Technicians who fit server processors handle a bare package whose contacts are ruined by a fingertip. They need a carrier that holds an LGA 3647 processor to its narrow heatsink, so that both go onto the socket as one module. Processor, heatsink and socket must each fit one way round only. The socket makes the final alignment, so the processor must stay slightly loose. With the module off the board, a flat screwdriver must be able to break the thermal paste at one marked place, and be kept out of the other corners. Fitting and releasing the processor and heatsink otherwise takes only hands.

Given neighbours (mm; apart from the outlines of processor and heatsink, the mating sizes are estimates):
- **Processor:** substrate 76 × 56.5 × 1.6; lid 72 × 49, 3.5 high, with ends stepped 1.8 back from the heatsink; a 2.2 wide notch in each short edge, 2.5 off centre; weight 1.2 N.
- **Heatsink base:** 108 × 78 × 4.5, under 0.2 of paste. Holes of 8 and 9.7 lie on one diagonal of a 70 × 94.8 pattern. Near the other two corners, the ends have cut-outs 8 wide and 2 deep. The pin-one corner is cut 3 × 3.
- **Board hardware:** guide posts pass through the two base holes and need clearances of 5.3 and 7. The corner nuts, on the other diagonal, need 8.5.
- **Socket body:** 82 × 64.5 outside.

| Target | Limit |
|---|---|
| Yearly volume | 1,000,000 |
| Length | within the base's 108 mm |
| Width | 90 mm |
| Mass | 10 g |
| Processor's total play, lengthwise and sideways | 0.15 to 0.5 mm |
| Processor's play, up and down | at least 0.2 mm |
| Processor held face down, in the hand or on the heatsink | 3 g jolt |
| Hand force to fit or free either one | 15 N at any point |
| Share of the 1,200 N contact load | none |
| Heatsink base temperature | 85 °C |
| Flammability | UL94 V-0 |
| Screwdriver blade | 6 × 1 mm |

---

The frame has little to carry and a lot to locate. The processor weighs 1.2 N, so a 3 g jolt is 3.6 N, or 1.8 N at each of two latches. The 1,200 N contact load is another matter: it has to run from heatsink to lid to socket without touching the frame. The hard part is springing. The frame must open for a thumb, stay shut when jolted, and do both within a few tenths of a millimetre.

**One piece, and where it grips**

A steel spring clip on a plastic frame would spring well, but it puts loose metal beside the contacts and adds a million assemblies a year. I make everything one moulding: a flat plate round a window, processor features on one side and heatsink features on the other.

The processor latches could go on the long or the short edges. On a long edge, each would stand on a rail mostly 4.25 mm wide that spans about 76 mm, and would move whenever the frame bends. At the short edges there are about 15 mm of plate behind the window. The latches go there, and the long edges get plain walls that steer the substrate in and stiffen the rails.

For the heatsink, hooks round the outside of the base are the obvious choice. With 0.15 mm of play and 1.35 mm arms they need 108 + 2 × 1.5 = 111 mm, which breaks the length limit. So two end hooks reach into the base's cut-outs, and two more catch outward inside its holes. The frame comes out at 107 × 80.2 mm. The larger post rim, 9.4 mm across on a 35 mm offset, already needs 79.4 mm of that width.

**Keeping the contact load out**

Four blocks seat the substrate 3.2 mm above the plate's back. The lid is 3.5 mm high, so it stands 0.3 mm proud of the back and meets the heatsink first. The latch barbs sit at 5.1 mm, which leaves 1.9 mm for a 1.6 mm substrate. The hook barbs are 5.0 mm below the back. Barb to barb is therefore 10.1 mm, for 9.8 mm of processor, paste and base, and nothing is clamped.

**Latches that spring from their feet**

Under the barbs, the latch faces are 76.2 mm apart for a 76 mm substrate. With the substrate pushed against the pin-one latch, the other barb, at the push end, still overlaps it by 0.64 mm. That is also how far the latches must part.

An arm 1.1 mm thick and 4.2 mm long can't bend that far. Built in rigidly, it would strain by 1.5 × 1.1 × 0.64 / 4.2² = 6%, or 3% if both arms shared the travel. PC-ABS yields near 55 / 2,400 = 2.3%. So the latches stand on ledges thinned to 0.9 mm between the seating blocks, and the ledges and the frame twist instead. The strain this leaves in them isn't shown, and must be worked out before release. The end plates and rails otherwise stay at 1.5 mm, to keep the latches shut under load. At 2.5 mm they would add about 2.4 cm³, or 2.9 g, and pass the 10 g limit.

The two latches differ. One end of the processor slides under the pin-one latch, which has a 1.1 mm barb. The other end is pressed down past the push latch, so that ramp sets the thumb force. At a friction of 0.3, a 23° ramp asks 0.83 N of push per newton of spreading, and a 16° ramp 0.64 N. I take 16°, with a 0.85 mm barb. A 1.1 mm barb at that angle and height would bring the tip about 0.14 mm over the substrate, which would then land on it.

Up to the seats the pin-one latch stands back by 0.3 mm, and above them it leans in. The substrate's upper edge then bears high on the arm, where the latch gives most easily.

**One way round**

Each latch carries a 1.8 mm rib that enters the substrate's notch. A reversed processor stops on the ribs' flat tops, 4.0 mm above the seats. For the heatsink, curved partial posts stand opposite the two hole hooks and fit the unequal holes with 0.15 mm of play all round. A prong fits the base's cut corner. Post clearances of 5.3 and 7 mm block a reversed module at the board.

Six chamfered guides, in pairs at three corners, find the socket. They open 82.6 × 64.8 mm at the foot of their chamfers, for a body of 82 × 64.5 mm.

**Hooks on soft rims**

With the base centred, each hook must spring 0.69 mm: a 0.8 mm barb plus the face's draft, less the play. A post hook fixed to solid plate would strain by 1.5 × 1.1 × 0.69 / 5² = 4.6%. I stand it on a 1.2 mm rim that bridges a notch, and the end hooks on 1.35 mm strips beside openings, so that the roots can twist. I estimate 2.2% strain and 3.4 N a hook, still to be tested. Off centre by the 0.15 mm of play, a hook springs 0.84 mm and strains by 2.7%, past yield, so the barb must shrink or the root soften.

**The way in for a screwdriver**

At the fourth corner, the right rail steps up over a slot 8.5 mm long and 1.6 mm high, open to the side, the window and the back. A 6 × 1 mm blade passes between the lid's stepped end and the base, and twists. A sunk pointer marks the place. At the other three corners, pillars 2.5 mm across stand in the gaps past the side walls' ends.

**Material and mould**

Nylon 66 would make tough hooks, but moisture can grow it by about 0.5%. That is 0.4 mm over the substrate's length, twice the play there. I choose a flame-retardant PC-ABS, which holds its size and still flexes.

At this volume it is injection moulded in a two-plate tool with two impressions. That means 500,000 shots a year; at 35 s each they take about 4,900 hours, so one tool is enough. The tool parts on the flat back. Every barb has the window, an opening or a notch in line with it, so steel through the plate forms its underside and no slides are needed. In return I give the shut-offs 3°, the arms 0.5° and most other tall faces 1°. The blocks are cored from the back, which leaves about 1.4 mm under the seats, where the ejector pins leave their marks. Gates in both end plates should put the main weld lines in the rails, away from the hooks, though smaller ones will form round the holes beside them.

**Order of use**

There are no bought parts and nothing to assemble. The processor snaps in, paste goes on, and the frame snaps onto the heatsink at four corners. The module is then lowered over the posts and the nuts are tightened.

**Check against the brief**

- **Volume:** met, with one two-impression tool.
- **Length and width:** met, at 107 and 80.2 mm.
- **Mass:** met; 6.4 cm³ × 1.19 g/cm³ = 7.6 g.
- **Play:** met up and down, at 0.3 mm. As drawn it is 0.2 to 0.3 mm lengthwise (least against the barbs) and 0.4 mm sideways, which leaves 0.06 and 0.1 mm for tolerances; a tolerance sum has yet to show that this is enough.
- **One way round:** met for processor, heatsink and socket.
- **Untouched contacts:** not shown. The end plates give a grip, but the thumb presses from the contact side; its room at the push end needs checking.
- **3 g jolt:** to be tested. Held by its ends in the hand, I expect the frame to drop the processor at about 4 N, or 3.3 g, so the margin is thin. On the heatsink I expect about 6 g.
- **15 N hand force:** to be tested. I expect 5 to 9 N to press the processor in with a finger behind the end plate, and about 5 N to free it. Each heatsink hook should take about 3.4 N. If the frame stands on its hooks and friction reaches 0.5, the processor wedges; it then needs that finger, or a nail on the latch.
- **Contact load:** met; the lid stands proud and the frame floats.
- **85 °C:** to be tested, chiefly for creep in loaded latches.
- **V-0:** to be tested. The grade is rated at 0.75 mm, and the thinnest places keep to that. In a frame 80 mm wide, the web outside each nut hole would taper to 0.70 mm. At 80.2 mm it is 40.1 − 35 − 4.25 = 0.85 mm at the back, and 0.80 mm after draft. With chamfers 0.2 to 0.3 mm longer, the tips would be only 0.54 to 0.65 mm thick. As drawn, the guides keep 2.2 − 0.26 of draft − 1.1 of chamfer = 0.84 mm, the partial posts 1.2 − 0.12 − 0.3 = 0.78 mm, the heatsink hooks 0.9 − 0.12 = 0.78 mm and the pin-one latch 0.9 − 0.07 = 0.83 mm. The price is a shorter lead-in: with the base centred, a heatsink hook's tip enters with 0.27 mm to spare.
- **Screwdriver:** met for entry; the 6 × 1 mm blade has 0.6 mm to spare in the slot's height. Breaking the paste with it is to be tested. The other corners keep it out: the widest gap beside a pillar is 40 − 1.8 − 31.7 − 1.25 = 5.25 mm along the side, and about 5.9 mm aslant.

One more weakness stays open: a finger's full force sideways on a heatsink hook will make it yield. A stiffer hook would overstrain its rim in normal use, so each needs a stiff guard beside it, which isn't in the model yet.

design.py (build123d, millimetres) builds the pieces and their assembly, and ends with product, the parts list, where each made piece names the folder of its shop programs. Its other words: bodies: what moves as one, the first standing still; order: each copy with the way it comes from, and how far; show: about six seconds of the product at work; stands: false if it is held, hung or bolted down; part_of: the larger machine; limbs: a latch, tab or flap that bends as part of its piece; carries: the load of its use; yearly: how many are made in a year; spec: the ratings, loads, sizes and flows of such a product; tools: tool points with their payload.

FILE: design.py
"""Processor carrier for the narrow LGA 3647 socket: one moulding, lying on its heatsink hooks, socket side up.
The piece's origin is the middle of its flat back, which bears on the heatsink; heights count from there."""
from math import radians, tan

from build123d import *


SUBSTRATE_L, SUBSTRATE_W, SINK_L = 76, 56.5, 108
SUBSTRATE_T, LID_H, PASTE = 1.6, 3.5, 0.2  # the lid is 72 x 49, and steps down 1.8 at its ends; fresh paste on it
SINK_T = 4.5  # the base is 78 wide, and its pin-one corner is cut 3 x 3
SINK_CUT = 2  # depth of the two cut-outs, 8 wide, in the base's ends, where the end hooks catch
SINK_HOLES = {1: 8, -1: 9.7}  # in the base, for the post hooks and partial posts; the larger is open to the base's side
PLAY, FLOAT = 0.15, 0.3  # beside and under each barb
DRAFT, ARM_DRAFT, SHUT_OFF = 1, 0.5, 3  # degrees

# Plate
LENGTH, WIDTH, WAIST = 107, 80.2, 61  # the width leaves 0.8 outside the nut holes, for V-0
PLATE, LEDGE = 1.5, 0.9  # a stiff frame keeps the latches shut under load; the thin ledges that they stand on let them spring
WINDOW_L, WINDOW_W = SUBSTRATE_L + 2 * PLAY, 52.5
END_Y, STEP_X, STEP_Y, CORNER_CUT = 34.7, 36.5, 30, 3
STEP_R, CORNER_R, SMALL_R, RELIEF_R, EDGE_R = 2.5, 2, 0.8, 0.7, 0.3
HOLE_X, HOLE_Y, NUT_D = 35, 47.4, 8.5  # corner nuts and guide posts of the LGA 3647 narrow bolster plate
POST_HOLES = {1: 5.3, -1: 7}  # diameter at the latch end (+y) and at the push end (-y): the module goes on one way only
SMALL_HOLE_X, SMALL_HOLE_D = 27.3, 4.3
OPENING_W, NOTCH_W = 5, 5.5
PIN_ONE_X, PIN_ONE_Y, PIN_ONE_LEG = -29, 49.8, 5.3

# Socket side
SEAT_Z, LAND_Z = LID_H - FLOAT, LID_H + SUBSTRATE_T  # the lid reaches past the back, so the socket's load bypasses the carrier
BLOCK_X, BLOCK_Y, BLOCK_W, BLOCK_L, TAB_Y = 10, 39.3, 5.5, 4.2, 31.2
WALL_X, WALL_L, WALL_RAMP = SUBSTRATE_W / 2 + PLAY, 55.5, 55
WALL_Z, WALL_LEAD = SEAT_Z + SUBSTRATE_T, 0.4  # level with the seated processor's lands
POCKET_W, POCKET_L = 3.4, 2.2  # coring behind the blocks
RIB_Y, RIB_W, RIB_Z, RIB_END = 42.3, 2.2, 3.1, 24.2
GUIDE_Z, GUIDE_LEAD, GUIDE_LAND = 7.5, 2, 1.1  # the guides pass outside the walls of the LGA 3647 socket, and stop short of the board
END_GUIDE_W, SIDE_GUIDE_W, SIDE_GUIDE_X, SIDE_GUIDE_Y = 5, 3.6, 33.4, 40
PILLAR_D, PILLAR_Y, PILLAR_Z = 2.5, 31.7, 3.9
PRY_Y, PRY_H = 26.2, 1.6  # screwdriver slot under the bridge, which floats up clear of the lid's step
BRIDGE_Y, BRIDGE_END, BRIDGE_Z, NECK_X, NECK_Y, NECK_L = 24.5, 36.5, PRY_H + PLATE, 29.2, 33.5, 1.6
POINTER_AT, POINTER_ANGLE, POINTER_BLADE, POINTER_GRIP = (34.2, 37.2), 23, (3.5, 0.7), (4.8, 1.4)

# Catches: tapered arms with a square barb, a shallow ramp and a chamfered tip
ARM_T, TIP_T, ROOT_R = 1.1, 0.9, 1  # thickness at the root and at the tip, and the radius beside a hook's root
RAMP, LEAD = 23, 0.2  # the ramp's degrees and the tip's chamfer, short to keep the tip over 0.75 thick for V-0
LATCH_X, LATCH_W, LATCH_Z, LATCH_BARB = 1.5, 6, 7.7, 1.1
PUSH_BARB, PUSH_RAMP = 0.85, 16  # the push latch's ramp is shallower and runs to its tip, so that the processor doesn't wedge
LEAN = 0.3  # the pin-one latch stands back and leans in above the seats: the substrate bears high on it, and springs it
KEY_X, KEY_D, KEY_OUT = 2.5, 1.8, 0.8  # enters the key notch of the LGA 3647 substrate
KEY_Z = SEAT_Z + 4  # the key runs on up the ramp
HOOK_X, HOOK_Y, HOOK_W = 33.7, SINK_L / 2 - SINK_CUT + PLAY, 2.7  # the hooks' faces follow the LGA 3647 narrow heatsink
HOOK_L, HOOK_BARB, HOOK_CATCH = 7, 0.8, SINK_T + PASTE + FLOAT
POST_R = {end: d / 2 - PLAY for end, d in SINK_HOLES.items()}
POST_ARC, POST_LEAD, CORNER_KEY_L = 120, (0.3, 1), 4
LATCH_SWING, HOOK_SWING = 3.5, 9  # degrees at the root; a hook then clears the base

# Places; on the hidden side z points away from the back, and y the way that the barb points
GUIDED = [(-1, 1), (-1, -1), (1, -1)]  # every corner but the pry slot's
BLOCKS = [(x * BLOCK_X, y * BLOCK_Y) for x in (-1, 1) for y in (-1, 1)]
LATCH_PLACE = Pos(LATCH_X, -WINDOW_L / 2)
HOOK_PLACES = [Location((-end * HOOK_X, end * HOOK_Y), (180, 0, 90 - 90 * end)) for end in POST_HOLES]
POST_PLACES = {end: Location((end * HOLE_X, end * HOLE_Y), (180, 0, 90 + 90 * end)) for end in POST_HOLES}

# Ejector pin marks: height of the face, diameter, places
MARK_DEPTH, MARK_X, MARK_Y = 0.1, 28.5, 51.7
MARKS = [
    (PLATE, 3, [(x * a, y * b) for x, y in GUIDED for a, b in ((MARK_X, 38.6), (37, SIDE_GUIDE_Y))]),
    (PLATE, 2, [(x * 22.6, y * MARK_Y) for x, y in [*GUIDED, (0, 1), (0, -1)]] + [(MARK_X, 45.8)]),
    (PLATE, 1.5, [(38.7, MARK_Y), (-38.7, -MARK_Y), (36, 40.6), (27.3, 0)]),
    (BRIDGE_Z, 3, [(MARK_X, 29.8)]),
    (SEAT_Z, 3, BLOCKS),
    (WALL_Z, 1.2, [(x * (WALL_X + WALL_LEAD + WAIST / 2) / 2, y * 13) for x in (-1, 1) for y in (-1, 1)]),
]
ON_EDGE = (Align.CENTER, Align.MIN)


def slope(angle):
    return tan(radians(angle))


def corners_at(part, z):
    """The inside corners whose middles lie at that height."""
    return [edge for edge in part.edges().filter_by_position(Axis.Z, z - 0.01, z + 0.01) if edge.is_interior]


def plate():
    """Two end plates and two rails, with their openings, the latches' ledges and the two long tabs that reach over the lid's step."""
    x, y = WIDTH / 2, LENGTH / 2
    shoulder = [(WAIST / 2, STEP_Y, STEP_R), (STEP_X, STEP_Y, CORNER_R), (STEP_X, END_Y, STEP_R), (x, END_Y, SMALL_R)]
    corners = [(WAIST / 2, END_Y, 0), (x, END_Y, CORNER_R), (x, y, CORNER_R), (-x, y, 0),
               *[(-a, b, r) for a, b, r in shoulder[::-1]], *[(-a, -b, r) for a, b, r in shoulder],
               (-x, -y, CORNER_R), (x - CORNER_CUT, -y, 0), (x, CORNER_CUT - y, 0),
               *[(a, -b, r) for a, b, r in shoulder[::-1]]]
    with BuildPart() as part:
        with BuildSketch() as outline:
            Polygon(*[corner[:2] for corner in corners], align=None)
            for a, b, r in corners:
                if r:
                    fillet(outline.vertices().sort_by_distance((a, b))[0], r)
            with Locations((0, LEAN / 2)):
                RectangleRounded(WINDOW_W, WINDOW_L + LEAN, CORNER_R, mode=Mode.SUBTRACT)
            for end, d in POST_HOLES.items():
                with Locations((-end * HOLE_X, end * HOLE_Y)):  # nut hole, opened out over the end hook's barb
                    Circle(NUT_D / 2, mode=Mode.SUBTRACT)
                with Locations(Location((-end * (HOLE_X - NUT_D / 2), end * HOOK_Y), 90 - 90 * end)):
                    RectangleRounded(OPENING_W, HOOK_Y - HOLE_Y + RELIEF_R, RELIEF_R, align=Align.MAX, mode=Mode.SUBTRACT)
                with Locations((end * HOLE_X, end * y)):  # notch over the post hook's barb
                    Rectangle(NOTCH_W, 2 * (y - HOLE_Y), mode=Mode.SUBTRACT)
                with Locations((end * HOLE_X, end * HOLE_Y)):  # post hole and its rim
                    Circle(POST_R[end])
                    Circle(d / 2, mode=Mode.SUBTRACT)
                fillet(outline.vertices().sort_by_distance((end * HOLE_X, end * (HOLE_Y + d / 2)))[:2], RELIEF_R)
            with Locations((SMALL_HOLE_X, -HOLE_Y)):
                Circle(SMALL_HOLE_D / 2, mode=Mode.SUBTRACT)
            with Locations((PIN_ONE_X, PIN_ONE_Y)):
                Polygon((0, 0), (0, -PIN_ONE_LEG), (PIN_ONE_LEG, 0), align=None, mode=Mode.SUBTRACT)
            fillet(outline.vertices(Select.LAST), EDGE_R)
        extrude(amount=PLATE)
        draft(part.faces() - part.faces().filter_by(Plane.XY), Plane.XY, DRAFT)
        with BuildSketch(Plane.XY.offset(LEDGE)):
            Rectangle(2 * BLOCK_X, 2 * RIB_Y)
        extrude(amount=PLATE, mode=Mode.SUBTRACT)
        with BuildSketch(), Locations((-BLOCK_X, -RIB_Y), (BLOCK_X, -RIB_Y)):
            RectangleRounded(BLOCK_W, RIB_Y - TAB_Y, SMALL_R, align=ON_EDGE)
        extrude(amount=LEDGE, taper=DRAFT)
        fillet(corners_at(part, LEDGE / 2), SMALL_R)
    return part.part


def side_wall():
    """Stiffens a rail, and steers the substrate's long edge in."""
    with BuildPart() as part:
        with BuildSketch(), Locations((WALL_X, 0)):
            Rectangle(WAIST / 2 - WALL_X, WINDOW_L, align=(Align.MIN, Align.CENTER))
        extrude(amount=WALL_Z, taper=DRAFT)
        chamfer(part.edges().group_by(Axis.Z)[-1].sort_by(Axis.X)[0], WALL_LEAD)
        with BuildSketch(Plane.YZ):
            Trapezoid(WALL_L + 2 * PLATE / slope(WALL_RAMP), WALL_Z, WALL_RAMP, align=ON_EDGE)
        extrude(amount=WAIST, mode=Mode.INTERSECT)
    return part.part


def guide(width):
    """Socket guide, with its lead-in toward -y."""
    with BuildPart() as part:
        with BuildSketch():
            Rectangle(width, RIB_W)
        extrude(amount=GUIDE_Z, taper=DRAFT)
        top = part.faces().sort_by(Axis.Z)[-1]
        chamfer(top.edges().sort_by(Axis.Y)[0], RIB_W - GUIDE_LAND, GUIDE_LEAD, reference=top)
    return part.part


def pry_bridge():
    """The right rail steps up here, over the screwdriver slot."""
    with BuildPart() as part:
        with BuildSketch():
            Polygon((WINDOW_W / 2, BRIDGE_Y), (WAIST / 2, BRIDGE_Y), (WAIST / 2, NECK_Y - NECK_L), (NECK_X, NECK_Y),
                    (NECK_X, BRIDGE_END), (WINDOW_W / 2, BRIDGE_END), align=None)
        extrude(amount=BRIDGE_Z)
        draft(part.faces() - part.faces().filter_by(Plane.XY), Plane.XY, DRAFT)
        ends = part.edges().group_by(Axis.Z)[-1].sort_by(Axis.Y)
        chamfer([ends[0], ends[-1]], PLATE)
    return part.part


def hollows():
    """What is cored out of the back: the screwdriver slot and a pocket behind each block."""
    with BuildPart() as part:
        with BuildSketch(), Locations((WINDOW_W / 2, PRY_Y)):
            Rectangle((WAIST - WINDOW_W) / 2, END_Y - PRY_Y, align=Align.MIN)
        extrude(amount=PRY_H, taper=DRAFT)
        fillet(part.edges().filter_by(Axis.X).group_by(Axis.Z)[-1], EDGE_R)
        with BuildSketch(), Locations(BLOCKS):
            RectangleRounded(POCKET_W, POCKET_L, EDGE_R)
        extrude(amount=SEAT_Z - PLATE, taper=DRAFT)
    return part.part


def blade(profile, width, radius=0, root_r=0):
    """A side profile (y, z) standing on z = 0: straight, or with its front curved round a hole. Its sides taper for the mould's shut-offs."""
    with BuildPart() as part:
        with BuildSketch(Plane.YZ) as side, Locations((radius, 0)):
            Polygon(*profile, align=None)
        extrude(amount=width, both=True)
        if radius:
            revolve(side.sketch, Axis.Z, mode=Mode.INTERSECT)
        with BuildSketch(Plane.XZ.offset(PLATE)) as front:
            Trapezoid(width, LATCH_Z, 90 - SHUT_OFF, align=ON_EDGE)
            if root_r:
                Rectangle(3 * width, PLATE, align=(Align.CENTER, Align.MAX))
                fillet(front.vertices().sort_by_distance((0, 0))[:2], root_r)
        extrude(amount=-HOLE_X, mode=Mode.INTERSECT)
    return part.part


def catch(length, thick, height, barb, angle=RAMP, lead=LEAD, lean=0):
    """Side profile of an arm whose barb, at that height, points to +y. One that leans stands back by so much up to the seats."""
    face = height * slope(ARM_DRAFT)
    ramp = face + barb - (length - lead - height) * slope(angle)
    tip = [(ramp, length - lead), (ramp - lead, length)] if lead else [(ramp, length)]
    knee = [(SEAT_Z * slope(ARM_DRAFT) - lean, SEAT_Z)] if lean else []
    return [(-thick - lean, 0), (-lean, 0), *knee, (face, height), (face + barb, height), *tip, (-TIP_T, length)]


def hook(thick, radius=0):
    """Heatsink hook: flat at a nut hole, curved on the rim of a post hole."""
    return blade(catch(HOOK_L, thick, HOOK_CATCH, HOOK_BARB), HOOK_W, radius, ROOT_R)


def latch(barb, angle, lead, lean=0):
    """Processor latch, standing at the push end. Its key stands proud of the ramp, with a flat top that stops a reversed processor."""
    key = KEY_X - LATCH_X
    with BuildPart() as part:
        add(blade(catch(LATCH_Z, ARM_T, LAND_Z, barb, angle, lead, lean), LATCH_W))
        with BuildSketch(Plane.XY.offset(LAND_Z)):  # the barb runs out beside the key
            Polygon((key, barb + PLAY), (LATCH_W / 2, PLAY), (LATCH_W / 2, barb + PLAY), align=None)
        extrude(amount=LATCH_Z, mode=Mode.SUBTRACT)
        with BuildSketch(Plane.XY.offset(LAND_Z)) as rib, Locations((key, KEY_OUT - KEY_D / 2)):
            Circle(KEY_D / 2)
            Rectangle(KEY_D, KEY_D, align=(Align.CENTER, Align.MAX), mode=Mode.SUBTRACT)
            Rectangle(KEY_D, ARM_T / 2, align=(Align.CENTER, Align.MAX))
        extrude(rib.sketch, -LAND_Z, taper=ARM_DRAFT)
        extrude(rib.sketch, KEY_Z - LAND_Z, taper=ARM_DRAFT)
    return LATCH_PLACE * part.part


def partial_post(end):
    """Curved wall opposite a post hook, and as long: it finds its hole in the heatsink before the hooks' ramps bear."""
    half = POST_HOLES[end] * slope(POST_ARC / 2)
    with BuildPart() as part:
        with BuildSketch():
            Circle(POST_R[end])
            Circle(POST_HOLES[end] / 2, mode=Mode.SUBTRACT)
            Polygon((0, 0), (-half, -POST_HOLES[end]), (half, -POST_HOLES[end]), align=None, mode=Mode.INTERSECT)
        extrude(amount=HOOK_L, taper=ARM_DRAFT)
        top = part.faces().sort_by(Axis.Z)[-1]
        chamfer(top.edges().sort_by(Axis.Y)[0], *POST_LEAD, reference=top)
    return part.part


def corner_key():
    """Stands in the heatsink's cut corner at pin one."""
    with BuildPart() as part:
        with BuildSketch():
            Polygon((0, 0), (CORNER_CUT, 0), (0, CORNER_CUT), align=None)
        extrude(amount=CORNER_KEY_L, taper=DRAFT)
    return part.part


def make_carrier():
    with BuildPart() as carrier:
        add(plate())

        # Side walls and guard pillars
        with PolarLocations(0, 2):
            add(side_wall())
        with BuildSketch(), Locations([(x * (WALL_X + PILLAR_D / 2), y * PILLAR_Y) for x, y in GUIDED]):
            Circle(PILLAR_D / 2)
        extrude(amount=PILLAR_Z, taper=DRAFT)
        fillet(carrier.edges(Select.LAST).group_by(Axis.Z)[-1], EDGE_R)

        # Cross ribs and socket guides
        with BuildSketch():
            for y, right in ((RIB_Y, RIB_END), (-RIB_Y, WAIST / 2)):
                with Locations((-WAIST / 2, y)):
                    Rectangle(WAIST / 2 + right, RIB_W, align=(Align.MIN, Align.CENTER))
        extrude(amount=RIB_Z, taper=DRAFT)
        with Locations([Location((x * (WAIST - END_GUIDE_W) / 2, y * RIB_Y), 90 - 90 * y) for x, y in GUIDED]):
            add(guide(END_GUIDE_W))
        fillet(corners_at(carrier, RIB_Z), SMALL_R)
        with Locations([Location((x * SIDE_GUIDE_X, y * SIDE_GUIDE_Y), -90 * x) for x, y in GUIDED]):
            add(guide(SIDE_GUIDE_W))

        # Seating blocks and processor latches; then a radius at the roots of all these, but for the side walls' ramps
        with BuildSketch() as blocks, Locations(BLOCKS):
            Rectangle(BLOCK_W, BLOCK_L)
            fillet(blocks.vertices().filter_by_position(Axis.Y, -BLOCK_Y, BLOCK_Y), SMALL_R)
        extrude(amount=SEAT_Z, taper=DRAFT)
        add([latch(PUSH_BARB, PUSH_RAMP, lead=0), latch(LATCH_BARB, RAMP, LEAD, LEAN).mirror(Plane.XZ)])
        fillet([edge for edge in corners_at(carrier, PLATE) if abs(abs(edge.center().Y) - WALL_L / 2) > EDGE_R], EDGE_R)
        for along, radius in (Axis.Y, CORNER_R), (Axis.X, EDGE_R):  # the latches' sides flare widely into their ledges
            fillet([edge for edge in corners_at(carrier, LEDGE)
                    if abs(edge.center().X) < BLOCK_X / 2 and abs(edge.tangent_at().dot(along.direction)) > 0.9], radius)

        # Pry bridge, and the coring from the back
        add(pry_bridge())
        add(hollows(), mode=Mode.SUBTRACT)

        # Heatsink hooks, partial posts and the key at the pin-one corner
        with Locations(HOOK_PLACES):
            add(hook(LENGTH / 2 - HOOK_Y))
        for end, place in POST_PLACES.items():
            with Locations(place):
                add([hook(ARM_T, POST_R[end]), partial_post(end)])
        with Locations(Location((-WIDTH / 2, LENGTH / 2), (180, 0, 0))):
            add(corner_key())

        # Ejector pin marks, and the sunk pointer to the pry slot
        for z, d, places in MARKS:
            with BuildSketch(Plane.XY.offset(z)), Locations(places):
                Circle(d / 2)
            extrude(amount=-MARK_DEPTH, mode=Mode.SUBTRACT)
        with BuildSketch(Plane.XY.offset(PLATE)), Locations(Location(POINTER_AT, POINTER_ANGLE)):
            Rectangle(*POINTER_BLADE, align=(Align.MAX, Align.CENTER))
            Rectangle(*POINTER_GRIP, align=(Align.MIN, Align.CENTER))
        extrude(amount=-MARK_DEPTH, mode=Mode.SUBTRACT)
    return carrier.part


if __name__ == "__main__":
    assembly = Compound(children=[
        Location((0, 0, HOOK_L)) * make_carrier(),  # Carrier-1
    ])


def limb(name, x, y, way, width, root, tip, swing):
    """A catch whose face stands at x, y, and which springs that way along y."""
    half = width / 2 + ROOT_R
    return {"name": name, "of": "Carrier-1", "at": [x, y + way * ARM_T / 2, HOOK_L + root],
            "axis": [way if tip < 0 else -way, 0, 0], "range": [0, swing],
            "box": [[x - half, y - 2 * ARM_T, min(root, tip)], [x + half, y + 2 * ARM_T, max(root, tip)]]}


# Off the heatsink, a fingernail on the push latch parts the two and frees the substrate.
LATCHES = [limb(name, LATCH_X, end * (WINDOW_L / 2 + lean), end, LATCH_W, LEDGE, LATCH_Z, LATCH_SWING)
           for name, end, lean in (("pin-one latch", 1, LEAN), ("push latch", -1, 0))]
HOOKS = [limb(f"end hook {n}", -end * HOOK_X, end * HOOK_Y, end, HOOK_W, 0, -HOOK_L, HOOK_SWING) for n, end in enumerate(POST_R, 1)]
HOOKS += [limb(f"post hook {n}", end * HOLE_X, end * (HOLE_Y + POST_R[end]), -end, HOOK_W, 0, -HOOK_L, HOOK_SWING)
          for n, end in enumerate(POST_R, 1)]

product = {
    "name": "LGA 3647 processor carrier",
    "yearly": 1000000,
    "part_of": "server processor and heatsink module",
    "pieces": {"Carrier": {"folder": "carrier", "material": "PC-ABS V0", "finish": "#2b2b2d plastic"}},  # a grade rated V-0 at 0.75 mm
    "bodies": {"frame": ["Carrier-1"]},
    "limbs": LATCHES + HOOKS,
    "stands": False,  # flexed in the hand; in service it hangs on the heatsink
    "order": [{"put": ["Carrier-1"]}],
    "carries": [{"on": ["Carrier-1"], "newtons": 1.2}],  # the processor's weight: on the seats as drawn, on the barbs when turned over
    # The latches snap over the processor, then the hooks over the heatsink's base
    "show": [{"move": {arm["name"]: arm["range"][end] for arm in arms}, "seconds": seconds}
             for arms in (LATCHES, HOOKS) for end, seconds in ((1, 2), (0, 1))],
    "spec": {
        "size": [LENGTH, WIDTH, HOOK_L + LATCH_Z],
        "grams": 7.6,
        "loads": [{"on": "Carrier-1", "newtons": 1.8, "way": [0, 0, 1], "at": [LATCH_X, end * (WINDOW_L - LATCH_BARB) / 2, HOOK_L + LAND_Z]}
                  for end in (1, -1)],  # the processor on the barbs, jolted at 3 g
        "mates": [["Carrier-1", "LGA 3647 package"], ["Carrier-1", "LGA 3647 narrow heatsink"], ["Carrier-1", "LGA 3647 socket"]],
        # A T30 driver frees the module and a screwdriver breaks the paste; a finger then frees the four hooks, one corner after another
        "swap": {"pull": [0, 0, 1], "grip": "Carrier-1", "release": "end hook 1", "tools": True},
    },
}
